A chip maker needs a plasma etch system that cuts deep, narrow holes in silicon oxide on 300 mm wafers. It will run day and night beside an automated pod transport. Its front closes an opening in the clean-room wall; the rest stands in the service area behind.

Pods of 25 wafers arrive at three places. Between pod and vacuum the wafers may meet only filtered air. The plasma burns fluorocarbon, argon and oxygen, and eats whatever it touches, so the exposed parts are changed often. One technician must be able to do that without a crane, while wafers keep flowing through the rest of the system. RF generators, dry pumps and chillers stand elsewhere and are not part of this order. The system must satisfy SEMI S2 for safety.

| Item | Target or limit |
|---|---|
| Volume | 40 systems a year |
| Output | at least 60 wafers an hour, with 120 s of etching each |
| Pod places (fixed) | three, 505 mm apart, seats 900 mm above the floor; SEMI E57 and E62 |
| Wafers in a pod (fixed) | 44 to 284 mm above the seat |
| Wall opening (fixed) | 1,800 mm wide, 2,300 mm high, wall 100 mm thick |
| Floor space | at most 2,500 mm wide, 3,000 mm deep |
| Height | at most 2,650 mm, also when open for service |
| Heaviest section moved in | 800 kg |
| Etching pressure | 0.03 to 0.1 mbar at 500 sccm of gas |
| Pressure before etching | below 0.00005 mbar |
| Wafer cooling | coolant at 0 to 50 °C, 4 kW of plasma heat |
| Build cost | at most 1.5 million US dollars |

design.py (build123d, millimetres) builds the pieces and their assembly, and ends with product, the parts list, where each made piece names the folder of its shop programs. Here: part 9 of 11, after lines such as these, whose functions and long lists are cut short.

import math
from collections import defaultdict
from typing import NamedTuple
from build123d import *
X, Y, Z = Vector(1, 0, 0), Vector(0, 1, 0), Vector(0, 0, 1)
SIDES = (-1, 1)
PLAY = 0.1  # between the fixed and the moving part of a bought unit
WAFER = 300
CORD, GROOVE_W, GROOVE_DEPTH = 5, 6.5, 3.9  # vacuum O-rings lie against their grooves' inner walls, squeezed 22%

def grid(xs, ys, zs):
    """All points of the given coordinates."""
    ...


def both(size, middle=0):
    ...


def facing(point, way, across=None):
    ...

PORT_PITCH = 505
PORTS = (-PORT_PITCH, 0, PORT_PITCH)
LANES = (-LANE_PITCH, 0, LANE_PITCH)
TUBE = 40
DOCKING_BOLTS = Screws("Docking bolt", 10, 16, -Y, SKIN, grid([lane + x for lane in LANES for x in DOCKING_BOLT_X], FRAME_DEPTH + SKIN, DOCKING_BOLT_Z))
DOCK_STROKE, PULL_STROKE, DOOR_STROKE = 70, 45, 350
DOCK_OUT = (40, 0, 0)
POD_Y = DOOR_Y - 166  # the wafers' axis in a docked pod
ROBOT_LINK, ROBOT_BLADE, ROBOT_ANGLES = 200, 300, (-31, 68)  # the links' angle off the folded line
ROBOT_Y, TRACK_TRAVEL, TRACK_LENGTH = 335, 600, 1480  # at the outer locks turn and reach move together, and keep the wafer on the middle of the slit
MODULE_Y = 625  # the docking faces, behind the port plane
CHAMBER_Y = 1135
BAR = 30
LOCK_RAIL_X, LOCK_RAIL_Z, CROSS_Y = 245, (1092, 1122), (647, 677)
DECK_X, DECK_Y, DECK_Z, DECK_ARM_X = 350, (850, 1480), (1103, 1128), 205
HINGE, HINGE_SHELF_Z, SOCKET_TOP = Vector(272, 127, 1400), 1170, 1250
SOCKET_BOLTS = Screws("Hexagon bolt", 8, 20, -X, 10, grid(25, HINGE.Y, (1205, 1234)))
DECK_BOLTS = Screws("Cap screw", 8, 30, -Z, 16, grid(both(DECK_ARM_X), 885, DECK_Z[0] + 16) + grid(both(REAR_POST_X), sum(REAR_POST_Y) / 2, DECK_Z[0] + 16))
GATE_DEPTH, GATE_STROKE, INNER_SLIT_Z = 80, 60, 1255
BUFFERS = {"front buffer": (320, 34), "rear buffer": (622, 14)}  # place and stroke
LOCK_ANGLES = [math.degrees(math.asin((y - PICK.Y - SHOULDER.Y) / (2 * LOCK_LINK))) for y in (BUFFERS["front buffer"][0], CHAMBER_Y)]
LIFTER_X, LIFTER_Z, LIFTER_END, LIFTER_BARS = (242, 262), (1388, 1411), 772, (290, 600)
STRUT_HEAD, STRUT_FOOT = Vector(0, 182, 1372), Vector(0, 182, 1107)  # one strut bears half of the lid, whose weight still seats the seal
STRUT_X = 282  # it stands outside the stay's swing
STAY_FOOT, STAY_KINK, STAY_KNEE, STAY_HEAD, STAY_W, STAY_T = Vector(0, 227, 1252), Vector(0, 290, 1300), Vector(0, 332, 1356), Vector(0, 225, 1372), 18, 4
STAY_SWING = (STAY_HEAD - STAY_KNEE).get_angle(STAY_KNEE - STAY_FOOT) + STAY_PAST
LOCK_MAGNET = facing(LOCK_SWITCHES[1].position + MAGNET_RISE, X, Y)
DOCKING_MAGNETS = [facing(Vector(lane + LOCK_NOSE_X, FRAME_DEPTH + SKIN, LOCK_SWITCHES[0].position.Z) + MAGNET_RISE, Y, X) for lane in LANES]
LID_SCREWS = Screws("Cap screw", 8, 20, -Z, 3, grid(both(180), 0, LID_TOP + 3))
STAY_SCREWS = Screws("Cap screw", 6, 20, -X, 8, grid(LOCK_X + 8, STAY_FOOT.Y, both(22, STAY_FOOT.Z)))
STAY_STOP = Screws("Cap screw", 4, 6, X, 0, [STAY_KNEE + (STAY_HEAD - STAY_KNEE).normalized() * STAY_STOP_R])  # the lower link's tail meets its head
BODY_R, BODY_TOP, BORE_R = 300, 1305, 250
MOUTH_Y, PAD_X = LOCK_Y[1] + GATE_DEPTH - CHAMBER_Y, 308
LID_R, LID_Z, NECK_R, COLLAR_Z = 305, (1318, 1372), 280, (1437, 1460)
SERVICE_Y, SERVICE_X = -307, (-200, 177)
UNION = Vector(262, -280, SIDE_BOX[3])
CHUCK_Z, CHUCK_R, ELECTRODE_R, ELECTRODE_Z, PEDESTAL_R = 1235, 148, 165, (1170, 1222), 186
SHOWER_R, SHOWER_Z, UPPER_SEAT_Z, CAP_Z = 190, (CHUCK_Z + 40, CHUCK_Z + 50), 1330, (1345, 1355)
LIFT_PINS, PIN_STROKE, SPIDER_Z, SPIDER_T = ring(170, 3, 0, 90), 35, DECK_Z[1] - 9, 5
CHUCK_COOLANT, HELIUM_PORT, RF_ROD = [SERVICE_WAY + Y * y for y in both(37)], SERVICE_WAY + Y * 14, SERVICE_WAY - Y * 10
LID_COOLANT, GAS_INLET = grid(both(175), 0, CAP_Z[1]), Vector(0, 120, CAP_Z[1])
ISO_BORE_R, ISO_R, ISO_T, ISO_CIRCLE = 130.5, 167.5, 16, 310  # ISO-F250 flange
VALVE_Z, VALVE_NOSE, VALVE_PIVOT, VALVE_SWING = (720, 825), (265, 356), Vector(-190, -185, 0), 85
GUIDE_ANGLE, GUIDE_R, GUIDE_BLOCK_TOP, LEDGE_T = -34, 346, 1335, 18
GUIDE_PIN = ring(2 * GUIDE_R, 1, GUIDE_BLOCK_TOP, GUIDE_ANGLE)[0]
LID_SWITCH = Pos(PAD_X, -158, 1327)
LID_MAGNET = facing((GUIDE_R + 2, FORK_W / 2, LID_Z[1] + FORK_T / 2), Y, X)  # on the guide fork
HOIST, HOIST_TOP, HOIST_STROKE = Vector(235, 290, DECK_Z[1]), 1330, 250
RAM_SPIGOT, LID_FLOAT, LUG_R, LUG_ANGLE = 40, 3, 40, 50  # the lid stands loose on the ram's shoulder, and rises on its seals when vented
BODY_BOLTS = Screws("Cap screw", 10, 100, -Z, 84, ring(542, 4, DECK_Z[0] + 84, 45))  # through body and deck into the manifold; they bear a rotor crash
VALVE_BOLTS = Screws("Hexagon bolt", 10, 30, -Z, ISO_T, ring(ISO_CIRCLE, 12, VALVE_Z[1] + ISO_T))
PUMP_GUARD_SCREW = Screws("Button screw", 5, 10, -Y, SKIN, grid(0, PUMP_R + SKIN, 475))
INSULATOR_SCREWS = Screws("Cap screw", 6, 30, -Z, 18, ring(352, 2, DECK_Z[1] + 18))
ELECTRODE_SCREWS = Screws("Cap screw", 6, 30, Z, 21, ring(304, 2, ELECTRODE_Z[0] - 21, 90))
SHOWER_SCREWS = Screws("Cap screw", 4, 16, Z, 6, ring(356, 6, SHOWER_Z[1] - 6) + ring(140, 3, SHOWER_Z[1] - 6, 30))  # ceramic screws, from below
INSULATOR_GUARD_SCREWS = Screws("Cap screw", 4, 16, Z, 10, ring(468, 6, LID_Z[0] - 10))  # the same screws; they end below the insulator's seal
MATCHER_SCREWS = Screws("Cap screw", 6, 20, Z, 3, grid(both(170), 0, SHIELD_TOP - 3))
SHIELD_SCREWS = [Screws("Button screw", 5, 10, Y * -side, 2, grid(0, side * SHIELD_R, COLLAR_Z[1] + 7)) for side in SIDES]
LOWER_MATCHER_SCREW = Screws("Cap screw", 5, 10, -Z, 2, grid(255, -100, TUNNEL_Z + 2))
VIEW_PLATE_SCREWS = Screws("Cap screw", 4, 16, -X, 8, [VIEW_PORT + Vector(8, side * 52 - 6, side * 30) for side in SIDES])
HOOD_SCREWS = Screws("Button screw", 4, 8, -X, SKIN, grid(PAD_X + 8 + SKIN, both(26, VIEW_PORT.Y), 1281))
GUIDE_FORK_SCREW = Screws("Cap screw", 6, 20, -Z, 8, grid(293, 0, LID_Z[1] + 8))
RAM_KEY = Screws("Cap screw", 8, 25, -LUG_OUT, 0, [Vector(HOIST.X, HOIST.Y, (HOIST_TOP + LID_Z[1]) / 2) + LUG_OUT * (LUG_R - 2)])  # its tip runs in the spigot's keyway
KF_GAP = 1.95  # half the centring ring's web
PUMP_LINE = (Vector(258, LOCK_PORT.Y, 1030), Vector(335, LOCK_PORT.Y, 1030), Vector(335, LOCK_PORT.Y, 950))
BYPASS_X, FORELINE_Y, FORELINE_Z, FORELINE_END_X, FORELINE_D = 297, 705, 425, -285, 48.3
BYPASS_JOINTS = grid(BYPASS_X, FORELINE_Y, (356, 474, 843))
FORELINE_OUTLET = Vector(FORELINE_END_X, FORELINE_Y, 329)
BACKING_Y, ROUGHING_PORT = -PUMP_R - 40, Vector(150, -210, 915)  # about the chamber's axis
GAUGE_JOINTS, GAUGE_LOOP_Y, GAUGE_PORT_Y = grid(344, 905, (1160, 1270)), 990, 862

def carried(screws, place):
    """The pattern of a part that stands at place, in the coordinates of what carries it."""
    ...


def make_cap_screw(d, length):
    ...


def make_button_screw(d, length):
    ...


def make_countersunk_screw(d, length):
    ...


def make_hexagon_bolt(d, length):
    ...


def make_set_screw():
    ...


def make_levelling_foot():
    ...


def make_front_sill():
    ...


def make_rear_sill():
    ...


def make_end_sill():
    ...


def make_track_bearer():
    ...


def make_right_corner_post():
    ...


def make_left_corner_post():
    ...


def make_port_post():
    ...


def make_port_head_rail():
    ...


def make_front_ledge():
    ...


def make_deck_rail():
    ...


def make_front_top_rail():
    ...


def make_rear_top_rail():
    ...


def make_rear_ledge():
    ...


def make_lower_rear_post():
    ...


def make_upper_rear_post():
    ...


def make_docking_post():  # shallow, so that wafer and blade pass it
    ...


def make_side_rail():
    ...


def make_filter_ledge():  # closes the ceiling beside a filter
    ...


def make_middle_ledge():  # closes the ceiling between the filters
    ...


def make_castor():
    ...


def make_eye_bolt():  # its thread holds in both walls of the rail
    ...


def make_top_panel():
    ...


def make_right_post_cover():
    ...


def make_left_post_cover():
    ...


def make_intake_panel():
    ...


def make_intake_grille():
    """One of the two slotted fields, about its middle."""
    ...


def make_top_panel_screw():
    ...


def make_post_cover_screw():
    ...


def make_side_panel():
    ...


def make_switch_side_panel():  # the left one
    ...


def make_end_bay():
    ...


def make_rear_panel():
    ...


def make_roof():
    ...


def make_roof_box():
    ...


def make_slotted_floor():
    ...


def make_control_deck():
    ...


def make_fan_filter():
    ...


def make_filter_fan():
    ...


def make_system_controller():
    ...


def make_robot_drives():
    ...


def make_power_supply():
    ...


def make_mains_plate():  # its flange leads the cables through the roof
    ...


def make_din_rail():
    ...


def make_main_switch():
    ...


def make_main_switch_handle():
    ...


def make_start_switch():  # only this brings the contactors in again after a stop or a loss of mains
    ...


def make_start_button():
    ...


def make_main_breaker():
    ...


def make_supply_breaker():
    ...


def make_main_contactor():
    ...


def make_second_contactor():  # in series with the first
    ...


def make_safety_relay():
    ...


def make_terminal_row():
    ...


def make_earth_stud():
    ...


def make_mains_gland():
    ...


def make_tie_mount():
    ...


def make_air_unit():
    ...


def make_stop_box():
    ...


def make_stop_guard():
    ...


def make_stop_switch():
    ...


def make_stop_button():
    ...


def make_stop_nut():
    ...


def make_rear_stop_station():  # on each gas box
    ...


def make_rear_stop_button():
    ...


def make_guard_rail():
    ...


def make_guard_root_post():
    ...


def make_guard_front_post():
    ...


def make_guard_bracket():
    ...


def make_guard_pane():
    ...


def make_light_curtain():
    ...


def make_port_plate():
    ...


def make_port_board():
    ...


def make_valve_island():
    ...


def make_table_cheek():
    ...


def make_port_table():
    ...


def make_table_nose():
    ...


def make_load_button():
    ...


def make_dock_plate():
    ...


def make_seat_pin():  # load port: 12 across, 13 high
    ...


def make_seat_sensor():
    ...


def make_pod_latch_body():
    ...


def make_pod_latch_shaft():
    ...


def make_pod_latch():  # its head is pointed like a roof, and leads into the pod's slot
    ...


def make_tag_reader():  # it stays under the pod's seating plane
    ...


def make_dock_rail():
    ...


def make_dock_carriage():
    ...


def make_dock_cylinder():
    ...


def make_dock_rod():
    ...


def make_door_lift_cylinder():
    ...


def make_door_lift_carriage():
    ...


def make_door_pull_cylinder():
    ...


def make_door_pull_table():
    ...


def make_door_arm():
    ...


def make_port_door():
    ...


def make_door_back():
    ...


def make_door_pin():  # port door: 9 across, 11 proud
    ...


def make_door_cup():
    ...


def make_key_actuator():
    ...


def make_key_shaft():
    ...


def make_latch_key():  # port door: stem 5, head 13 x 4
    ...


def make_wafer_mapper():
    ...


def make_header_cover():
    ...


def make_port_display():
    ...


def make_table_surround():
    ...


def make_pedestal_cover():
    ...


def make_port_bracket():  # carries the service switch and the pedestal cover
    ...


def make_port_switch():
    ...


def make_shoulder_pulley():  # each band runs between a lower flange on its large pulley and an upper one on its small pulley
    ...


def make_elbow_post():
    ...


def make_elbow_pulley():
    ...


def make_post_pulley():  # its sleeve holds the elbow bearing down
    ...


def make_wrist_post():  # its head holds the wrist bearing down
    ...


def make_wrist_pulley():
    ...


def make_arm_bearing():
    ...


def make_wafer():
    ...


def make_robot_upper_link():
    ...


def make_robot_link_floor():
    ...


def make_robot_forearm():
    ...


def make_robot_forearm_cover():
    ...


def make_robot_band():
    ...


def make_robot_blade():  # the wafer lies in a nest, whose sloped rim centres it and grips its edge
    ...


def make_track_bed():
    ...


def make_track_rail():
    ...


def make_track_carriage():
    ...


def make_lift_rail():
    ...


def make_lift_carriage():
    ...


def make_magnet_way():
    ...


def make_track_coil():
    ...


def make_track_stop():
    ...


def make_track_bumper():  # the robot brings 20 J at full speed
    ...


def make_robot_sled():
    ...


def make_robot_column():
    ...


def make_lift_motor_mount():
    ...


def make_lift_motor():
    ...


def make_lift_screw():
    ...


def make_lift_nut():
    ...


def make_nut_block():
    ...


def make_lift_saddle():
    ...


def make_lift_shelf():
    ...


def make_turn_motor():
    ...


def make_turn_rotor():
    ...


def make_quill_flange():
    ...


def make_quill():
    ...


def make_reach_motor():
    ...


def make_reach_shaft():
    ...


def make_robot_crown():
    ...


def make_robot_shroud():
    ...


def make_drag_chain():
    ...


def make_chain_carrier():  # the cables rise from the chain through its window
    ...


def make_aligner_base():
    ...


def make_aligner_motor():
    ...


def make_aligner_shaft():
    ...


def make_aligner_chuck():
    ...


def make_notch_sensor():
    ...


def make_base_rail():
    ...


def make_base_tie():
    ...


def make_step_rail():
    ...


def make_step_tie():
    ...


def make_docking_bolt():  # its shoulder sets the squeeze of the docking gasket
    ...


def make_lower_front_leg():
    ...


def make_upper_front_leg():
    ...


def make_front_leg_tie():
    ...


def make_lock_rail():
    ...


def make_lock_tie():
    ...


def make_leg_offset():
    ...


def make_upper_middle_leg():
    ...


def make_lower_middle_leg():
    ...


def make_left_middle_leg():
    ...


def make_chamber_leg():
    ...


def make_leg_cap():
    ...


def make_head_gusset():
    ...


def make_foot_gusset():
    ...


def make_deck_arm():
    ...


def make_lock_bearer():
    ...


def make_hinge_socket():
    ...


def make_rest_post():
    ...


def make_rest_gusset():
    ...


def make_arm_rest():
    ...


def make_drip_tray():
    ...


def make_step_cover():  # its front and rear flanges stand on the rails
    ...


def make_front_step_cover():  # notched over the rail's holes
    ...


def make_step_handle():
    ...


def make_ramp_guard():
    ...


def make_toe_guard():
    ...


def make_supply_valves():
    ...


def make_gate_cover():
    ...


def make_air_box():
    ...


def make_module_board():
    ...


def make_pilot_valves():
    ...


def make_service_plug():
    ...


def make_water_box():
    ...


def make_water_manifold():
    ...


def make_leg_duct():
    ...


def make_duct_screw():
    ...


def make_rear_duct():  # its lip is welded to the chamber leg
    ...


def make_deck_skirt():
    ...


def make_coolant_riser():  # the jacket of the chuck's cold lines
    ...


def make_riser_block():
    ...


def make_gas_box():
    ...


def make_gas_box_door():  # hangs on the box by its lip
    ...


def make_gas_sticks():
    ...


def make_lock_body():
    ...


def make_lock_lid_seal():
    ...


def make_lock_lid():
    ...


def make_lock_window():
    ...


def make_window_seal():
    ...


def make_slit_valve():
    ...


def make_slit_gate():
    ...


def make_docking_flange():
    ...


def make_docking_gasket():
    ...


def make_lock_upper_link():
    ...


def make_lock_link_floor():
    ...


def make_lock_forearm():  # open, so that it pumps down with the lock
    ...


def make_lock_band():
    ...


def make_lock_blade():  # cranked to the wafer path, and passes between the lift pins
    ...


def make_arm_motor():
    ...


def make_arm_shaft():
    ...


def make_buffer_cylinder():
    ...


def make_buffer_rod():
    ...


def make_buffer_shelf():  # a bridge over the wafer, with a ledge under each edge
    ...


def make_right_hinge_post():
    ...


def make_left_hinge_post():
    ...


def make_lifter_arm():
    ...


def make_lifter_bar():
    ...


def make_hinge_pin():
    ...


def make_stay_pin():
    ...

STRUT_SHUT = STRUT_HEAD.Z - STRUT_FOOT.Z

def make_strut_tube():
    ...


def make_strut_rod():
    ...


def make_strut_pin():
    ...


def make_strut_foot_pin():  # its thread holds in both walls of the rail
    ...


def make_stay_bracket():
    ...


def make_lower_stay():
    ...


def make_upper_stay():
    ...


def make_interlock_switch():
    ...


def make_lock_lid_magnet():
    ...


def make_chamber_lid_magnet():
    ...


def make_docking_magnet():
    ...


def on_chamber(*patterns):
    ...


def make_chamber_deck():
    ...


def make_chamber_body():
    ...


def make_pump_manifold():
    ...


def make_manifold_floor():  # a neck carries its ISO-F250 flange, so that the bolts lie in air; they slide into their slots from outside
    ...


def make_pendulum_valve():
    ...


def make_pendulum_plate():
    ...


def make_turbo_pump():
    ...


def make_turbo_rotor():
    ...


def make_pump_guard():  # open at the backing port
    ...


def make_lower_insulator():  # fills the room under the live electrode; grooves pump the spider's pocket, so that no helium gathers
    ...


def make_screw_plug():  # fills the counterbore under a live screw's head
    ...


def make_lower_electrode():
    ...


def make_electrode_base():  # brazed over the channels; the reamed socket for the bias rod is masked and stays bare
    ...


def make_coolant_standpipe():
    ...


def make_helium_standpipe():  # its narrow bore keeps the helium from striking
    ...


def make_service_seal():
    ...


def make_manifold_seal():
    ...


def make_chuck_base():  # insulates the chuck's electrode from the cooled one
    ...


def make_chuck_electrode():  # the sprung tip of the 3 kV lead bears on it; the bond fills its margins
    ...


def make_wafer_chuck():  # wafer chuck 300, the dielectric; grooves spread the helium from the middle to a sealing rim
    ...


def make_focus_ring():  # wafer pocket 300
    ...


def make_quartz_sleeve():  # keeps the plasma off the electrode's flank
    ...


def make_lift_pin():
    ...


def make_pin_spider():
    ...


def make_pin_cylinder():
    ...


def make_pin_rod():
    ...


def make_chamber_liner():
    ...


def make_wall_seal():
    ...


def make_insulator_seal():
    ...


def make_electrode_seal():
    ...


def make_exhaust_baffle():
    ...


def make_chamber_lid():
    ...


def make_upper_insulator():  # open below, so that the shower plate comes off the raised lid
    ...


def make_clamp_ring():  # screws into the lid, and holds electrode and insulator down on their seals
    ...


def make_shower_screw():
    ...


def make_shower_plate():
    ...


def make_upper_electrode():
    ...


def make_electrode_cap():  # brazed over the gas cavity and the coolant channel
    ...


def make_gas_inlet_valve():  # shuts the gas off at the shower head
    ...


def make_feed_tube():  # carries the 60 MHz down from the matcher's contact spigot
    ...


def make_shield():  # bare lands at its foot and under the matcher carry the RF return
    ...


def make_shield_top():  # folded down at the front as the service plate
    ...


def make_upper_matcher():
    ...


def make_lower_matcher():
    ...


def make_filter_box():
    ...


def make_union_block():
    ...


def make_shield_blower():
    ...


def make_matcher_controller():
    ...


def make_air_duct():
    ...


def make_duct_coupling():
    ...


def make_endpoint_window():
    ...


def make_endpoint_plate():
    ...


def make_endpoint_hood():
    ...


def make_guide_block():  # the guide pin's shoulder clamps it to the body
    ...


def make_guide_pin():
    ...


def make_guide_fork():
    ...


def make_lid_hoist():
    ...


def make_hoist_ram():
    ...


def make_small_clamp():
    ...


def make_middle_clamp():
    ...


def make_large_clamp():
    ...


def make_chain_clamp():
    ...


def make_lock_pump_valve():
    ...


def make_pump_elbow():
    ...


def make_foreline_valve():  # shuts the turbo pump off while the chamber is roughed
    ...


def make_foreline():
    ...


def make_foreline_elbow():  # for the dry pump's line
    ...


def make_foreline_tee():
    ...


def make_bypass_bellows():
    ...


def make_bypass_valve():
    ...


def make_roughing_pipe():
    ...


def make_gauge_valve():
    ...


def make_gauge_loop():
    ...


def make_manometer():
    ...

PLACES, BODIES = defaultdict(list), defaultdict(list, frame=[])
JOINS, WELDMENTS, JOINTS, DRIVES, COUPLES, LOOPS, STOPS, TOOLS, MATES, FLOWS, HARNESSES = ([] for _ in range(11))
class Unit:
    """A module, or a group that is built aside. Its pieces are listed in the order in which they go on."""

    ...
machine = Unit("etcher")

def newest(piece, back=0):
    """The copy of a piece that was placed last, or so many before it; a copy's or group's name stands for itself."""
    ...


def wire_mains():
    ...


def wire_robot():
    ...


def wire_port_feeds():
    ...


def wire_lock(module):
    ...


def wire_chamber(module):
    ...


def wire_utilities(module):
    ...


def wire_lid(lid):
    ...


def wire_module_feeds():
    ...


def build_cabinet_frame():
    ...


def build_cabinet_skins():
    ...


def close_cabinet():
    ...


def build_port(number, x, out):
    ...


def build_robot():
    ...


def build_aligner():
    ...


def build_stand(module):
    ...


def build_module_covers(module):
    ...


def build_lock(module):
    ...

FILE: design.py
def build_lock_lid(module, body):
    lid = module.group("lock lid", body="lock lid")
    plate = lid.put("Lock lid")
    lid.put("Lock lid magnet", LOCK_MAGNET, way=X)
    WELDMENTS.append(lid.put("Lifter bar", *grid(0, LIFTER_BARS, 0)) + lid.put("Lifter arm", *grid(both(sum(LIFTER_X) / 2), 0, 0)))
    lid.screw(*[carried(LID_SCREWS, Pos(0, y, 0)) for y in LIFTER_BARS], clear=TUBE)
    face = LIFTER_X[1]
    for side, hand in zip(SIDES, ("Left", "Right")):
        module.put(f"{hand} hinge post", travel=200)
        module.screw(SOCKET_BOLTS._replace(way=X * -side, points=[Vector(side * (HINGE.X + p.X), p.Y, p.Z) for p in SOCKET_BOLTS.points]))
    module.take(lid)
    module.joint("lock lid", "hinge", "frame", (0, HINGE.Y, HINGE.Z), X)
    hinge = JOINTS[-1]
    for side in SIDES:
        module.put("Hinge pin", facing((side * face, HINGE.Y, HINGE.Z), X * side), way=X * side, body="lock lid")
    head = STRUT_HEAD + X * STRUT_X
    strut = module.copy("Strut tube", head, body="right strut") + module.copy("Strut rod", head, body="right strut rod")
    pins = module.copy("Strut pin", facing(STRUT_HEAD + X * face, X), body="lock lid") + module.copy("Strut foot pin", facing(STRUT_FOOT + X * (LOCK_RAIL_X + BAR / 2), X))
    module.step(strut + pins, X, 60)
    module.joint("right strut", "hinge", "lock lid", head, X)
    module.joint("right strut rod", "slide", "right strut", head - Z * 150, -Z, (-3, 87))
    LOOPS.append({"between": [module.named("right strut rod"), "frame"], "at": module.point(head - Z * STRUT_SHUT), "axis": tuple(X)})
    module.put("Stay bracket", way=X)
    module.screw(STAY_SCREWS)
    lower = module.put("Lower stay", (face - STAY_T, 0, 0), way=X, body="lower stay")
    link = module.group("upper stay", Pos(face + PLAY, 0, 0), "upper stay")
    link.put("Upper stay")
    stop = link.screw(STAY_STOP)
    module.take(link, X, 60)
    for point, x, carrier in ((STAY_FOOT, face - STAY_T - PLAY, "frame"), (STAY_KNEE, face, "lower stay"), (STAY_HEAD, face, "lock lid")):
        module.put("Stay pin", facing(point + X * x, X), way=X, body=carrier)
    module.joint("lower stay", "hinge", "frame", STAY_FOOT + X * (face - STAY_T / 2), X)
    module.joint("upper stay", "hinge", "lower stay", STAY_KNEE + X * (face + STAY_T / 2), -X, (0, STAY_SWING), holds_by=strut)
    STOPS.extend({"joint": module.named("upper stay"), "at": at, "between": pair} for at, pair in ((0, plate + body), (STAY_SWING, stop + lower)))
    LOOPS.append({"between": [module.named("upper stay"), hinge["name"]], "at": module.point(STAY_HEAD + X * (face + STAY_T / 2)), "axis": tuple(X)})


def build_pump_stack(chamber):
    stack = chamber.group("pump stack")
    valve = stack.pair("Pendulum valve", "Pendulum plate", moves="pendulum")
    pump = stack.pair("Turbo pump", "Turbo rotor", way=-Z, moves="turbo")
    stack.put("Pump guard", way=-Z, travel=420)
    stack.screw(PUMP_GUARD_SCREW)
    manifold = stack.group("manifold")
    floor = manifold.put("Manifold floor")
    manifold.put("Roughing pipe", -Y * CHAMBER_Y, way=-Y, join=("weld", manifold.put("Pump manifold", join=("weld", floor))))
    stack.take(manifold)
    for point in VALVE_BOLTS.points:
        stack.screw(VALVE_BOLTS._replace(points=[point]), clear=1 - ISO_T, out=Vector(point.X, point.Y, 0))
    chamber.take(stack, [-X * 15, Y * 900])
    chamber.put("Manifold seal", *[Pos(0, 0, DECK_Z[0]) * Rot(0, 0, angle) for angle in (0, 180)])
    chamber.joint("pendulum", "hinge", "frame", VALVE_PIVOT + Z * VALVE_Z[0], -Z, (0, VALVE_SWING))
    chamber.joint("turbo", "hinge", "frame", (0, 0, 580), Z)
    chamber.drive("pendulum", valve, 20, 30, 60)
    chamber.drive("turbo", pump, 0.26, 0.5, 162000)
    if chamber.number == 1:
        MATES.append([floor[0], "ISO-F250 flange", chamber.point(Z * VALVE_Z[1]), tuple(-Z)])
    return pump[0]


def in_groove(face, opens=1):
    """The place of a round O-ring whose groove opens upward (1) or downward (-1) at the height face."""
    return Z * (face + opens * (CORD / 2 - GROOVE_DEPTH))

def build_chamber(chamber):
    deck = chamber.group("chamber deck")
    deck.put("Chamber deck")
    cylinder = deck.pair("Pin cylinder", "Pin rod", (0, 0, DECK_Z[0]), way=-Z, moves="lift pins")
    deck.put("Lift pin", *LIFT_PINS, body="lift pins", join=("glue", deck.put("Pin spider", body="lift pins")))
    deck.put("Service seal", Z * DECK_Z[1])
    pedestal = deck.group("pedestal")
    cooled = pedestal.group("cooled electrode")
    electrode = cooled.put("Lower electrode", join=("braze", cooled.put("Electrode base")))
    pedestal.take(cooled)
    pedestal.put("Service seal", facing(Z * ELECTRODE_Z[0], -Z, X), way=-Z)
    insulator = pedestal.put("Lower insulator", way=-Z)
    pedestal.screw(ELECTRODE_SCREWS, clear=30)
    foil = pedestal.put("Chuck electrode", join=("glue", pedestal.put("Chuck base", join=("glue", electrode))))
    chuck = pedestal.put("Wafer chuck", join=("glue", foil))
    deck.put("Screw plug", *[Vector(p.X, p.Y, DECK_Z[1]) for p in ELECTRODE_SCREWS.points])
    deck.take(pedestal)
    deck.screw(INSULATOR_SCREWS, clear=100)
    deck.put("Coolant standpipe", *[facing(port, -Z, X) for port in CHUCK_COOLANT], way=-Z, travel=100)
    deck.put("Helium standpipe", facing(HELIUM_PORT, -Z, X), way=-Z, travel=100)
    deck.put("Bias feed", way=-Z, travel=150)
    chamber.take(deck)
    chamber.screw(*on_chamber(DECK_BOLTS))
    chamber.put("Wall seal", in_groove(DECK_Z[1]), travel=150)
    body = chamber.put("Chamber body", travel=200)
    chamber.screw(BODY_BOLTS, clear=130)
    chamber.put("Lower matcher", way=X, travel=350)
    chamber.screw(LOWER_MATCHER_SCREW, out=X * 150)
    chamber.put("Wall seal", in_groove(BODY_TOP))
    chamber.put("Quartz sleeve", travel=150, join=("rests", insulator))
    focus = chamber.put("Focus ring", travel=150, join=("rests", electrode))
    liner = chamber.put("Chamber liner", travel=150, join=("rests", body))
    chamber.put("Exhaust baffle", travel=150, join=("rests", liner))
    chamber.put("Wall seal", in_groove(LID_Z[0]), join=("rests", liner))
    for piece in ("Endpoint window", "Endpoint plate", "Endpoint hood"):
        chamber.put(piece, way=X)
    chamber.screw(VIEW_PLATE_SCREWS, HOOD_SCREWS)
    chamber.put("Guide block")
    chamber.put("Guide pin", GUIDE_PIN)
    chamber.put("Interlock switch", LID_SWITCH, way=X)
    hoist = chamber.pair("Lid hoist", "Hoist ram", travel=480, moves="hoist")
    chamber.joint("lift pins", "slide", "frame", (0, 0, DECK_Z[0]), Z, (0, PIN_STROKE))
    chamber.joint("hoist", "slide", "frame", HOIST, Z, (0, HOIST_STROKE))
    chamber.drive("lift pins", cylinder, 120, 120, 30)
    chamber.drive("hoist", hoist, 4000, 4000, 10, brake=True)
    TOOLS.append({"on": chuck[0], "at": chamber.point((0, 0, CHUCK_Z)), "payload_kg": 0.13})
    if chamber.number == 1:
        top = chamber.point((0, 0, CHUCK_Z))
        MATES.extend([[chuck[0], "wafer chuck 300", top, tuple(Z)], [focus[0], "wafer pocket 300"], [body[0], "slit 300", chamber.point((0, MOUTH_Y, INNER_SLIT_Z)), tuple(-Y)]])
        flow = lambda of, bar, start, end, **more: FLOWS.append({"of": of, "bar": bar, "in": chamber.point(start), "out": chamber.point(end), **more})
        flow("water and glycol", 4, *[port + Z * 3 for port in CHUCK_COOLANT], bore=6)
        flow("water", 4, *[port - Z * 3 for port in LID_COOLANT], bore=5)
        flow("process gas", 0.1, GAS_INLET - Z * 3, Z * (VALVE_Z[0] + 10), open={chamber.named("pendulum"): VALVE_SWING})


def build_chamber_lid(lid):
    plate = lid.group("chamber lid")
    ring_copy, fork = plate.put("Chamber lid"), plate.within(Rot(0, 0, GUIDE_ANGLE))
    fork.put("Guide fork", way=X)
    fork.screw(GUIDE_FORK_SCREW, out=X * 60)
    fork.put("Chamber lid magnet", LID_MAGNET, way=Y)
    plate.put("Insulator guard", way=-Z)
    plate.put("Shower screw", *[facing(point, -Z) for point in INSULATOR_GUARD_SCREWS.points], way=-Z)
    lid.take(plate)
    key = lid.screw(RAM_KEY)
    lid.joint("chamber lid", "slide", "hoist", (HOIST.X, HOIST.Y, RAM_KEY.points[0].Z), Z, (0, LID_FLOAT), holds_by="load")
    STOPS.extend({"joint": lid.named("chamber lid"), "at": at, "between": [*copy, newest("Hoist ram")]} for at, copy in ((0, ring_copy), (LID_FLOAT, key)))
    lid.put("Insulator seal", in_groove(UPPER_SEAT_Z), travel=200)
    insulator = lid.put("Upper insulator", travel=220, join=("rests", ring_copy))
    head = lid.group("shower head")
    cooled = head.group("cooled head")
    electrode = cooled.put("Upper electrode", join=("rests", insulator))
    cooled.put("Feed tube", join=("weld", cooled.put("Electrode cap", join=("braze", electrode))))
    head.take(cooled)
    head.put("Electrode seal", in_groove(UPPER_SEAT_Z - 10, -1), way=-Z)
    head.put("Shower pad", way=-Z)
    head.put("Shower plate", way=-Z)
    head.put("Shower screw", *[facing(point, -Z) for point in SHOWER_SCREWS.points], way=-Z)
    head.put("Gas inlet valve", GAS_INLET)
    head.put("Coolant connector", *LID_COOLANT)
    lid.take(head)
    lid.put("Clamp ring", travel=400)

    hood = lid.group("shield")
    plate = hood.put("Shield top", travel=260, join=("weld", hood.put("Shield")))
    box = hood.put("Filter box", way=X, travel=200, join=("weld", plate))
    duct = hood.put("Air duct", way=-Y, join=("weld", plate))
    hood.put("Duct coupling", facing((SERVICE_X[0] + 8, SERVICE_Y - 23, 1582), -X), way=-X, join=("snap", duct))
    hood.put("Union block", UNION, join=("snap", box))
    hood.put("Shield blower", way=-Y, travel=110)
    hood.put("Matcher controller", way=-Y)
    hood.put("Upper matcher")
    hood.screw(MATCHER_SCREWS, clear=260)
    lid.take(hood)
    lid.screw(*SHIELD_SCREWS)


def build_vacuum_lines(module, pump):
    def clamp(unit, kind, joint, axis, screw, *flanges):
        unit.put(f"{kind} clamp", facing(joint, axis, screw), in_place="opened", join=("clamp", list(flanges)))

    line = module.group("lock pump line")
    valve, = line.put("Lock pump valve")
    elbow, = line.put("Pump elbow", way=X)
    clamp(line, "Large", PUMP_LINE[0], X, (Y - Z).normalized(), valve, elbow)
    clamp(line, "Large", PUMP_LINE[2], Z, X, elbow)
    module.take(line, [-Z * 150, Y * 120, X * 400])

    line = module.group("foreline")
    tube = line.put("Foreline")
    backing, = line.put("Foreline valve", way=Y, join=("weld", tube))
    bend, tee = line.put("Foreline elbow", way=-X) + line.put("Foreline tee", way=X)
    JOINS.extend([end, *tube, "weld"] for end in (bend, tee))
    rough = module.group("roughing valve")
    valve, = rough.put("Bypass valve")
    bellows, = rough.put("Bypass bellows", way=-Z)
    clamp(rough, "Chain", BYPASS_JOINTS[2], -Z, -Y, bellows, valve)
    module.take(rough, [-Y * 320, X * 300])
    module.take(line, [-Y * 320, X * 700])
    clamp(module, "Chain", BYPASS_JOINTS[1], -Z, -Y, tee, bellows)
    clamp(module, "Middle", (0, CHAMBER_Y + BACKING_Y, FORELINE_Z), Y, -Z, pump, backing)
    clamp(module, "Middle", FORELINE_OUTLET, -Z, -Y, bend)

    valve, = module.put("Gauge valve", way=X)
    line = module.group("gauge line")
    loop, gauge = line.put("Gauge loop") + line.put("Manometer", way=-Y)
    clamp(line, "Small", GAUGE_JOINTS[0], -Y, X, gauge, loop)
    module.take(line, X)
    clamp(module, "Small", GAUGE_JOINTS[1], -Y, X, valve, loop)
    if module.number == 1:
        MATES.extend([[elbow, "KF50 flange", module.point(PUMP_LINE[2] + Z * KF_GAP), tuple(-Z)], [bend, "KF40 flange", module.point(FORELINE_OUTLET + Z * KF_GAP), tuple(-Z)]])


def build_etch_module(number, x):
    module = Unit("etch module", Pos(x, MODULE_Y, 0), number)
    chamber = module.within(Pos(0, CHAMBER_Y, 0))
    build_stand(module)
    pump = build_pump_stack(chamber)
    build_chamber(chamber)
    build_lock(module)
    build_chamber_lid(chamber.within(Location(), "chamber lid"))
    build_vacuum_lines(module, pump)
    build_module_covers(module)
    wire_lock(module)
    wire_chamber(module)
    wire_utilities(module)
    wire_lid(chamber)
    machine.take(module, [Y * 10, X * 300])
    machine.put("Docking bolt", *[facing(point, Y) for point in DOCKING_BOLTS.points[2 * number - 2:2 * number]], way=[Y * 200, -Z * 85, X * 900])
    machine.put("Docking magnet", DOCKING_MAGNETS[number - 1], way=[Y * 8, Z * 100])


build_cabinet_frame()
build_robot()
build_aligner()
build_cabinet_skins()
for n, (port_x, dock_out) in enumerate(zip(PORTS, DOCK_OUT), 1):
    build_port(n, port_x, dock_out)
close_cabinet()
wire_mains()
wire_robot()
wire_port_feeds()
for n, lane in enumerate(LANES, 1):
    build_etch_module(n, lane)
wire_module_feeds()


def at_all(name, value, numbers=(1, 2, 3)):
    return {f"{name} {n}": value for n in numbers}


def robot_reach(y):
    """The reach angle that puts the wafer's centre at y."""
    return math.degrees(math.asin((abs(y - ROBOT_Y) - ROBOT_BLADE) / (2 * ROBOT_LINK))) - ROBOT_ANGLES[0]


ROBOT_TO_LOCK, ROBOT_TO_POD = robot_reach(MODULE_Y + BUFFERS["front buffer"][0]), robot_reach(POD_Y)
ARM_TO_CHUCK = LOCK_ANGLES[1] - LOCK_ANGLES[0]
OUTER = (1, 3)
SHOW = [
    {"move": {**at_all("pod latch", 90), "dock 1": DOCK_OUT[0], **at_all("left key", 90), **at_all("right key", 90), "outer gate 2": GATE_STROKE, **at_all("inner gate", GATE_STROKE, OUTER)}, "seconds": 0.5},
    {"move": {**at_all("door pull", PULL_STROKE), "robot reach": ROBOT_TO_LOCK, **at_all("lock reach", ARM_TO_CHUCK, OUTER), **at_all("pendulum", VALVE_SWING)}, "seconds": 1},
    {"move": {**at_all("door lift", -DOOR_STROKE), "robot reach": 0, **at_all("lift pins", 27, OUTER)}, "seconds": 1},
    {"move": {"robot turn": 180, "robot lift": -200, **at_all("lock reach", 0, OUTER), **{f"{name} 2": stroke for name, (_, stroke) in BUFFERS.items()}}, "seconds": 1},
    {"move": {"track": PORT_PITCH, "aligner": 360, "outer gate 2": 0, **at_all("inner gate", 0, OUTER), **at_all("lift pins", 0, OUTER)}, "seconds": 0.7},
    {"move": {"robot reach": ROBOT_TO_POD, **at_all("turbo", 720), **at_all("filter fan", 720, (1, 2))}, "seconds": 0.8},
    {"move": {"upper stay 3": STAY_SWING, "hoist 3": HOIST_STROKE}, "seconds": 1.2},
]
SPEC = {
    "size": [2270, 2660, 2390],
    "grams": 2700000,
    "volts": 208,
    "watts": 9000,
    "wafer": WAFER,
    "mbar": 0.00001,
    "range_c": [-10, 60],
    "rpm": 27000,
    "meets": ["C4F8 plasma", "O2 plasma", "Ar plasma"],
    "vacuum": [f"{piece}-{n}" for piece in ("Lock body", "Chamber body", "Pump manifold") for n in (1, 2, 3)],
    "mates": MATES,
    "flows": FLOWS,
}
BOXES = {}


def copies(piece, shape):
    """The piece at each of its places."""
    placed = [place * shape for place in PLACES[piece]]
    welded = {name for members in WELDMENTS for name in members}
    BOXES.update({name: copy.bounding_box() for k, copy in enumerate(placed, 1) if (name := f"{piece}-{k}") in welded})
    return placed


def seams(members):
    """A weld wherever two members of a weldment butt or lap."""
    shared = lambda a, b: sorted(min(p, q) - max(r, s) for p, q, r, s in zip(a.max, b.max, a.min, b.min))
    return [[a, b, "weld"] for k, a in enumerate(members) for b in members[:k] if abs((sides := shared(BOXES[a], BOXES[b]))[0]) < 0.01 and sides[1] > 1]


if __name__ == "__main__":
    assembly = Compound(children=[
        *copies("Front sill", make_front_sill()),  # Front sill
        *copies("End sill", make_end_sill()),  # End sill
        *copies("Track bearer", make_track_bearer()),  # Track bearer
        *copies("Rear sill", make_rear_sill()),  # Rear sill
        *copies("Port post", make_port_post()),  # Port post
        *copies("Port head rail", make_port_head_rail()),  # Port head rail
        *copies("Left corner post", make_left_corner_post()),  # Left corner post
        *copies("Right corner post", make_right_corner_post()),  # Right corner post
        *copies("Front ledge", make_front_ledge()),  # Front ledge
        *copies("Deck rail", make_deck_rail()),  # Deck rail
        *copies("Front top rail", make_front_top_rail()),  # Front top rail
        *copies("Lower rear post", make_lower_rear_post()),  # Lower rear post
        *copies("Docking post", make_docking_post()),  # Docking post
        *copies("Rear ledge", make_rear_ledge()),  # Rear ledge
        *copies("Upper rear post", make_upper_rear_post()),  # Upper rear post
        *copies("Rear top rail", make_rear_top_rail()),  # Rear top rail
        *copies("Side rail", make_side_rail()),  # Side rail
        *copies("Filter ledge", make_filter_ledge()),  # Filter ledge
        *copies("Levelling foot", make_levelling_foot()),  # Levelling foot
        *copies("Castor", make_castor()),  # Castor
        *copies("Slotted floor", make_slotted_floor()),  # Slotted floor
        *copies("Track bed", make_track_bed()),  # Track bed
        *copies("Cap screw M8x20", make_cap_screw(8, 20)),  # Cap screw M8x20
        *copies("Magnet way", make_magnet_way()),  # Magnet way
        *copies("Track coil", make_track_coil()),  # Track coil
        *copies("Track rail", make_track_rail()),  # Track rail
        *copies("Track carriage", make_track_carriage()),  # Track carriage
        *copies("Track stop", make_track_stop()),  # Track stop
        *copies("Track bumper", make_track_bumper()),  # Track bumper
        *copies("Robot column", make_robot_column()),  # Robot column
        *copies("Lift rail", make_lift_rail()),  # Lift rail
        *copies("Lift carriage", make_lift_carriage()),  # Lift carriage
        *copies("Lift saddle", make_lift_saddle()),  # Lift saddle
        *copies("Lift shelf", make_lift_shelf()),  # Lift shelf
        *copies("Nut block", make_nut_block()),  # Nut block
        *copies("Cap screw M6x20", make_cap_screw(6, 20)),  # Cap screw M6x20
        *copies("Cap screw M5x20", make_cap_screw(5, 20)),  # Cap screw M5x20
        *copies("Cap screw M5x10", make_cap_screw(5, 10)),  # Cap screw M5x10
        *copies("Lift motor mount", make_lift_motor_mount()),  # Lift motor mount
        *copies("Lift motor", make_lift_motor()),  # Lift motor
        *copies("Lift screw", make_lift_screw()),  # Lift screw
        *copies("Lift nut", make_lift_nut()),  # Lift nut
        *copies("Turn motor", make_turn_motor()),  # Turn motor
        *copies("Turn rotor", make_turn_rotor()),  # Turn rotor
        *copies("Quill flange", make_quill_flange()),  # Quill flange
        *copies("Quill", make_quill()),  # Quill
        *copies("Robot sled", make_robot_sled()),  # Robot sled
        *copies("Cap screw M8x30", make_cap_screw(8, 30)),  # Cap screw M8x30
        *copies("Drag chain", make_drag_chain()),  # Drag chain
        *copies("Cap screw M4x16", make_cap_screw(4, 16)),  # Cap screw M4x16
        *copies("Chain carrier", make_chain_carrier()),  # Chain carrier
        *copies("Robot crown", make_robot_crown()),  # Robot crown
        *copies("Reach motor", make_reach_motor()),  # Reach motor
        *copies("Reach shaft", make_reach_shaft()),  # Reach shaft
        *copies("Shoulder pulley", make_shoulder_pulley()),  # Shoulder pulley
        *copies("Robot link floor", make_robot_link_floor()),  # Robot link floor
        *copies("Elbow post", make_elbow_post()),  # Elbow post
        *copies("Elbow pulley", make_elbow_pulley()),  # Elbow pulley
        *copies("Arm bearing", make_arm_bearing()),  # Arm bearing
        *copies("Robot band", make_robot_band()),  # Robot band
        *copies("Robot upper link", make_robot_upper_link()),  # Robot upper link
        *copies("Countersunk screw M3x10", make_countersunk_screw(3, 10)),  # Countersunk screw M3x10
        *copies("Robot forearm", make_robot_forearm()),  # Robot forearm
        *copies("Wrist pulley", make_wrist_pulley()),  # Wrist pulley
        *copies("Wrist post", make_wrist_post()),  # Wrist post
        *copies("Post pulley", make_post_pulley()),  # Post pulley
        *copies("Robot forearm cover", make_robot_forearm_cover()),  # Robot forearm cover
        *copies("Countersunk screw M4x20", make_countersunk_screw(4, 20)),  # Countersunk screw M4x20
        *copies("Robot blade", make_robot_blade()),  # Robot blade
        *copies("Button screw M3x10", make_button_screw(3, 10)),  # Button screw M3x10
        *copies("Wafer", make_wafer()),  # Wafer
        *copies("Aligner base", make_aligner_base()),  # Aligner base
        *copies("Aligner motor", make_aligner_motor()),  # Aligner motor
        *copies("Aligner shaft", make_aligner_shaft()),  # Aligner shaft
        *copies("Notch sensor", make_notch_sensor()),  # Notch sensor
        *copies("Aligner chuck", make_aligner_chuck()),  # Aligner chuck
        *copies("Set screw", make_set_screw()),  # Set screw
        *copies("Fan filter", make_fan_filter()),  # Fan filter
        *copies("Filter fan", make_filter_fan()),  # Filter fan
        *copies("Control deck", make_control_deck()),  # Control deck
        *copies("Robot drives", make_robot_drives()),  # Robot drives
        *copies("Button screw M5x10", make_button_screw(5, 10)),  # Button screw M5x10
        *copies("Power supply", make_power_supply()),  # Power supply
        *copies("System controller", make_system_controller()),  # System controller
        *copies("Main switch", make_main_switch()),  # Main switch
        *copies("Main switch handle", make_main_switch_handle()),  # Main switch handle
        *copies("Air unit", make_air_unit()),  # Air unit
        *copies("Roof", make_roof()),  # Roof
        *copies("Mains plate", make_mains_plate()),  # Mains plate
        *copies("Din rail", make_din_rail()),  # Din rail
        *copies("Button screw M4x8", make_button_screw(4, 8)),  # Button screw M4x8
        *copies("Main breaker", make_main_breaker()),  # Main breaker
        *copies("Supply breaker", make_supply_breaker()),  # Supply breaker
        *copies("Main contactor", make_main_contactor()),  # Main contactor
        *copies("Safety relay", make_safety_relay()),  # Safety relay
        *copies("Terminal row", make_terminal_row()),  # Terminal row
        *copies("Earth stud", make_earth_stud()),  # Earth stud
        *copies("Eye bolt", make_eye_bolt()),  # Eye bolt
        *copies("Intake panel", make_intake_panel()),  # Intake panel
        *copies("Intake grille", make_intake_grille()),  # Intake grille
        *copies("Left post cover", make_left_post_cover()),  # Left post cover
        *copies("Stop box", make_stop_box()),  # Stop box
        *copies("Stop guard", make_stop_guard()),  # Stop guard
        *copies("Stop switch", make_stop_switch()),  # Stop switch
        *copies("Stop button", make_stop_button()),  # Stop button
        *copies("Stop nut", make_stop_nut()),  # Stop nut
        *copies("Right post cover", make_right_post_cover()),  # Right post cover
        *copies("Cap screw M3x6", make_cap_screw(3, 6)),  # Cap screw M3x6
        *copies("Post cover screw", make_post_cover_screw()),  # Post cover screw
        *copies("Guard root post", make_guard_root_post()),  # Guard root post
        *copies("Guard rail", make_guard_rail()),  # Guard rail
        *copies("Guard front post", make_guard_front_post()),  # Guard front post
        *copies("Guard bracket", make_guard_bracket()),  # Guard bracket
        *copies("Guard pane", make_guard_pane()),  # Guard pane
        *copies("Light curtain", make_light_curtain()),  # Light curtain
        *copies("Button screw M5x40", make_button_screw(5, 40)),  # Button screw M5x40
        *copies("Port plate", make_port_plate()),  # Port plate
        *copies("Port board", make_port_board()),  # Port board
        *copies("Valve island", make_valve_island()),  # Valve island
        *copies("Cap screw M3x8", make_cap_screw(3, 8)),  # Cap screw M3x8
        *copies("Door lift cylinder", make_door_lift_cylinder()),  # Door lift cylinder
        *copies("Door lift carriage", make_door_lift_carriage()),  # Door lift carriage
        *copies("Door pull cylinder", make_door_pull_cylinder()),  # Door pull cylinder
        *copies("Door pull table", make_door_pull_table()),  # Door pull table
        *copies("Port door", make_port_door()),  # Port door
        *copies("Door cup", make_door_cup()),  # Door cup
        *copies("Door pin", make_door_pin()),  # Door pin
        *copies("Key actuator", make_key_actuator()),  # Key actuator
        *copies("Key shaft", make_key_shaft()),  # Key shaft
        *copies("Latch key", make_latch_key()),  # Latch key
        *copies("Door back", make_door_back()),  # Door back
        *copies("Wafer mapper", make_wafer_mapper()),  # Wafer mapper
        *copies("Door arm", make_door_arm()),  # Door arm
        *copies("Port table", make_port_table()),  # Port table
        *copies("Table nose", make_table_nose()),  # Table nose
        *copies("Load button", make_load_button()),  # Load button
        *copies("Dock plate", make_dock_plate()),  # Dock plate
        *copies("Seat pin", make_seat_pin()),  # Seat pin
        *copies("Seat sensor", make_seat_sensor()),  # Seat sensor
        *copies("Pod latch body", make_pod_latch_body()),  # Pod latch body
        *copies("Pod latch shaft", make_pod_latch_shaft()),  # Pod latch shaft
        *copies("Pod latch", make_pod_latch()),  # Pod latch
        *copies("Tie mount", make_tie_mount()),  # Tie mount
        *copies("Tag reader", make_tag_reader()),  # Tag reader
        *copies("Dock rail", make_dock_rail()),  # Dock rail
        *copies("Dock carriage", make_dock_carriage()),  # Dock carriage
        *copies("Dock cylinder", make_dock_cylinder()),  # Dock cylinder
        *copies("Dock rod", make_dock_rod()),  # Dock rod
        *copies("Cap screw M4x10", make_cap_screw(4, 10)),  # Cap screw M4x10
        *copies("Table cheek", make_table_cheek()),  # Table cheek
        *copies("Port bracket", make_port_bracket()),  # Port bracket
        *copies("Port switch", make_port_switch()),  # Port switch
        *copies("Table surround", make_table_surround()),  # Table surround
        *copies("Countersunk screw M4x12", make_countersunk_screw(4, 12)),  # Countersunk screw M4x12
        *copies("Header cover", make_header_cover()),  # Header cover
        *copies("Port display", make_port_display()),  # Port display
        *copies("Robot shroud", make_robot_shroud()),  # Robot shroud
        *copies("Roof box", make_roof_box()),  # Roof box
        *copies("Rear panel", make_rear_panel()),  # Rear panel
        *copies("Mains gland", make_mains_gland()),  # Mains gland
        *copies("Switch side panel", make_switch_side_panel()),  # Switch side panel
        *copies("End bay", make_end_bay()),  # End bay
        *copies("Side panel", make_side_panel()),  # Side panel
        *copies("Top panel", make_top_panel()),  # Top panel
        *copies("Top panel screw", make_top_panel_screw()),  # Top panel screw
        *copies("Pedestal cover", make_pedestal_cover()),  # Pedestal cover
        *copies("Base tie", make_base_tie()),  # Base tie
        *copies("Base rail", make_base_rail()),  # Base rail
        *copies("Step rail", make_step_rail()),  # Step rail
        *copies("Step tie", make_step_tie()),  # Step tie
        *copies("Toe guard", make_toe_guard()),  # Toe guard
        *copies("Ramp guard", make_ramp_guard()),  # Ramp guard
        *copies("Lower front leg", make_lower_front_leg()),  # Lower front leg
        *copies("Upper front leg", make_upper_front_leg()),  # Upper front leg
        *copies("Front leg tie", make_front_leg_tie()),  # Front leg tie
        *copies("Lower middle leg", make_lower_middle_leg()),  # Lower middle leg
        *copies("Upper middle leg", make_upper_middle_leg()),  # Upper middle leg
        *copies("Leg offset", make_leg_offset()),  # Leg offset
        *copies("Left middle leg", make_left_middle_leg()),  # Left middle leg
        *copies("Lock tie", make_lock_tie()),  # Lock tie
        *copies("Lock rail", make_lock_rail()),  # Lock rail
        *copies("Lock bearer", make_lock_bearer()),  # Lock bearer
        *copies("Drip tray", make_drip_tray()),  # Drip tray
        *copies("Hinge socket", make_hinge_socket()),  # Hinge socket
        *copies("Deck arm", make_deck_arm()),  # Deck arm
        *copies("Rest post", make_rest_post()),  # Rest post
        *copies("Rest gusset", make_rest_gusset()),  # Rest gusset
        *copies("Arm rest", make_arm_rest()),  # Arm rest
        *copies("Chamber leg", make_chamber_leg()),  # Chamber leg
        *copies("Leg cap", make_leg_cap()),  # Leg cap
        *copies("Rear duct", make_rear_duct()),  # Rear duct
        *copies("Foot gusset", make_foot_gusset()),  # Foot gusset
        *copies("Head gusset", make_head_gusset()),  # Head gusset
        *copies("Pendulum valve", make_pendulum_valve()),  # Pendulum valve
        *copies("Pendulum plate", make_pendulum_plate()),  # Pendulum plate
        *copies("Turbo pump", make_turbo_pump()),  # Turbo pump
        *copies("Turbo rotor", make_turbo_rotor()),  # Turbo rotor
        *copies("Pump guard", make_pump_guard()),  # Pump guard
        *copies("Manifold floor", make_manifold_floor()),  # Manifold floor
        *copies("Pump manifold", make_pump_manifold()),  # Pump manifold
        *copies("Roughing pipe", make_roughing_pipe()),  # Roughing pipe
        *copies("Hexagon bolt M10x30", make_hexagon_bolt(10, 30)),  # Hexagon bolt M10x30
        *copies("Lower matcher", make_lower_matcher()),  # Lower matcher
        *copies("Manifold seal", make_manifold_seal()),  # Manifold seal
        *copies("Chamber deck", make_chamber_deck()),  # Chamber deck
        *copies("Pin cylinder", make_pin_cylinder()),  # Pin cylinder
        *copies("Pin rod", make_pin_rod()),  # Pin rod
        *copies("Pin spider", make_pin_spider()),  # Pin spider
        *copies("Lift pin", make_lift_pin()),  # Lift pin
        *copies("Service seal", make_service_seal()),  # Service seal
        *copies("Electrode base", make_electrode_base()),  # Electrode base
        *copies("Lower electrode", make_lower_electrode()),  # Lower electrode
        *copies("Lower insulator", make_lower_insulator()),  # Lower insulator
        *copies("Cap screw M6x30", make_cap_screw(6, 30)),  # Cap screw M6x30
        *copies("Chuck base", make_chuck_base()),  # Chuck base
        *copies("Chuck electrode", make_chuck_electrode()),  # Chuck electrode
        *copies("Wafer chuck", make_wafer_chuck()),  # Wafer chuck
        *copies("Wall seal", make_wall_seal()),  # Wall seal

        *copies("Chamber body", make_chamber_body()),  # Chamber body
        *copies("Cap screw M10x100", make_cap_screw(10, 100)),  # Cap screw M10x100
        *copies("Quartz sleeve", make_quartz_sleeve()),  # Quartz sleeve
        *copies("Focus ring", make_focus_ring()),  # Focus ring
        *copies("Chamber liner", make_chamber_liner()),  # Chamber liner
        *copies("Exhaust baffle", make_exhaust_baffle()),  # Exhaust baffle
        *copies("Endpoint window", make_endpoint_window()),  # Endpoint window
        *copies("Endpoint plate", make_endpoint_plate()),  # Endpoint plate
        *copies("Endpoint hood", make_endpoint_hood()),  # Endpoint hood
        *copies("Guide block", make_guide_block()),  # Guide block
        *copies("Guide pin", make_guide_pin()),  # Guide pin
        *copies("Interlock switch", make_interlock_switch()),  # Interlock switch
        *copies("Lid hoist", make_lid_hoist()),  # Lid hoist
        *copies("Hoist ram", make_hoist_ram()),  # Hoist ram
        *copies("Slit valve", make_slit_valve()),  # Slit valve
        *copies("Slit gate", make_slit_gate()),  # Slit gate
        *copies("Lock body", make_lock_body()),  # Lock body
        *copies("Cap screw M8x40", make_cap_screw(8, 40)),  # Cap screw M8x40
        *copies("Arm motor", make_arm_motor()),  # Arm motor
        *copies("Arm shaft", make_arm_shaft()),  # Arm shaft
        *copies("Lock link floor", make_lock_link_floor()),  # Lock link floor
        *copies("Lock band", make_lock_band()),  # Lock band
        *copies("Lock upper link", make_lock_upper_link()),  # Lock upper link
        *copies("Lock forearm", make_lock_forearm()),  # Lock forearm
        *copies("Lock blade", make_lock_blade()),  # Lock blade
        *copies("Buffer shelf", make_buffer_shelf()),  # Buffer shelf
        *copies("Buffer cylinder", make_buffer_cylinder()),  # Buffer cylinder
        *copies("Buffer rod", make_buffer_rod()),  # Buffer rod
        *copies("Window seal", make_window_seal()),  # Window seal
        *copies("Lock window", make_lock_window()),  # Lock window
        *copies("Docking flange", make_docking_flange()),  # Docking flange
        *copies("Docking gasket", make_docking_gasket()),  # Docking gasket
        *copies("Lock lid seal", make_lock_lid_seal()),  # Lock lid seal
        *copies("Lock lid", make_lock_lid()),  # Lock lid
        *copies("Lock lid magnet", make_lock_lid_magnet()),  # Lock lid magnet
        *copies("Lifter bar", make_lifter_bar()),  # Lifter bar
        *copies("Lifter arm", make_lifter_arm()),  # Lifter arm
        *copies("Left hinge post", make_left_hinge_post()),  # Left hinge post
        *copies("Hexagon bolt M8x20", make_hexagon_bolt(8, 20)),  # Hexagon bolt M8x20
        *copies("Right hinge post", make_right_hinge_post()),  # Right hinge post
        *copies("Hinge pin", make_hinge_pin()),  # Hinge pin
        *copies("Strut tube", make_strut_tube()),  # Strut tube
        *copies("Strut rod", make_strut_rod()),  # Strut rod
        *copies("Strut pin", make_strut_pin()),  # Strut pin
        *copies("Strut foot pin", make_strut_foot_pin()),  # Strut foot pin
        *copies("Stay bracket", make_stay_bracket()),  # Stay bracket
        *copies("Lower stay", make_lower_stay()),  # Lower stay
        *copies("Upper stay", make_upper_stay()),  # Upper stay
        *copies("Stay pin", make_stay_pin()),  # Stay pin
        *copies("Chamber lid", make_chamber_lid()),  # Chamber lid
        *copies("Guide fork", make_guide_fork()),  # Guide fork
        *copies("Chamber lid magnet", make_chamber_lid_magnet()),  # Chamber lid magnet
        *copies("Cap screw M4x6", make_cap_screw(4, 6)),  # Cap screw M4x6
        *copies("Cap screw M8x25", make_cap_screw(8, 25)),  # Cap screw M8x25
        *copies("Insulator seal", make_insulator_seal()),  # Insulator seal
        *copies("Upper insulator", make_upper_insulator()),  # Upper insulator
        *copies("Upper electrode", make_upper_electrode()),  # Upper electrode
        *copies("Electrode cap", make_electrode_cap()),  # Electrode cap
        *copies("Feed tube", make_feed_tube()),  # Feed tube
        *copies("Electrode seal", make_electrode_seal()),  # Electrode seal
        *copies("Shower plate", make_shower_plate()),  # Shower plate
        *copies("Shower screw", make_shower_screw()),  # Shower screw
        *copies("Gas inlet valve", make_gas_inlet_valve()),  # Gas inlet valve
        *copies("Clamp ring", make_clamp_ring()),  # Clamp ring
        *copies("Shield", make_shield()),  # Shield
        *copies("Shield top", make_shield_top()),  # Shield top
        *copies("Filter box", make_filter_box()),  # Filter box
        *copies("Air duct", make_air_duct()),  # Air duct
        *copies("Duct coupling", make_duct_coupling()),  # Duct coupling
        *copies("Union block", make_union_block()),  # Union block
        *copies("Shield blower", make_shield_blower()),  # Shield blower
        *copies("Matcher controller", make_matcher_controller()),  # Matcher controller
        *copies("Upper matcher", make_upper_matcher()),  # Upper matcher
        *copies("Lock pump valve", make_lock_pump_valve()),  # Lock pump valve
        *copies("Pump elbow", make_pump_elbow()),  # Pump elbow
        *copies("Large clamp", make_large_clamp()),  # Large clamp
        *copies("Foreline", make_foreline()),  # Foreline
        *copies("Foreline valve", make_foreline_valve()),  # Foreline valve
        *copies("Foreline elbow", make_foreline_elbow()),  # Foreline elbow
        *copies("Foreline tee", make_foreline_tee()),  # Foreline tee
        *copies("Bypass valve", make_bypass_valve()),  # Bypass valve
        *copies("Bypass bellows", make_bypass_bellows()),  # Bypass bellows
        *copies("Chain clamp", make_chain_clamp()),  # Chain clamp
        *copies("Middle clamp", make_middle_clamp()),  # Middle clamp
        *copies("Gauge valve", make_gauge_valve()),  # Gauge valve
        *copies("Gauge loop", make_gauge_loop()),  # Gauge loop
        *copies("Manometer", make_manometer()),  # Manometer
        *copies("Small clamp", make_small_clamp()),  # Small clamp
        *copies("Front step cover", make_front_step_cover()),  # Front step cover
        *copies("Step cover", make_step_cover()),  # Step cover
        *copies("Step handle", make_step_handle()),  # Step handle
        *copies("Supply valves", make_supply_valves()),  # Supply valves
        *copies("Gate cover", make_gate_cover()),  # Gate cover
        *copies("Deck skirt", make_deck_skirt()),  # Deck skirt
        *copies("Riser block", make_riser_block()),  # Riser block
        *copies("Coolant riser", make_coolant_riser()),  # Coolant riser
        *copies("Water box", make_water_box()),  # Water box
        *copies("Water manifold", make_water_manifold()),  # Water manifold
        *copies("Air box", make_air_box()),  # Air box
        *copies("Service plug", make_service_plug()),  # Service plug
        *copies("Module board", make_module_board()),  # Module board
        *copies("Pilot valves", make_pilot_valves()),  # Pilot valves
        *copies("Leg duct", make_leg_duct()),  # Leg duct
        *copies("Duct screw", make_duct_screw()),  # Duct screw
        *copies("Gas box", make_gas_box()),  # Gas box
        *copies("Gas sticks", make_gas_sticks()),  # Gas sticks
        *copies("Gas box door", make_gas_box_door()),  # Gas box door
        *copies("Docking bolt", make_docking_bolt()),  # Docking bolt
        *copies("Docking magnet", make_docking_magnet()),  # Docking magnet
        *copies("Middle ledge", make_middle_ledge()),  # Middle ledge
        *copies("Second contactor", make_second_contactor()),  # Second contactor
        *copies("Start switch", make_start_switch()),  # Start switch
        *copies("Start button", make_start_button()),  # Start button
        *copies("Rear stop station", make_rear_stop_station()),  # Rear stop station
        *copies("Rear stop button", make_rear_stop_button()),  # Rear stop button
        *copies("Screw plug", make_screw_plug()),  # Screw plug
        *copies("Coolant standpipe", make_coolant_standpipe()),  # Coolant standpipe
        *copies("Helium standpipe", make_helium_standpipe()),  # Helium standpipe
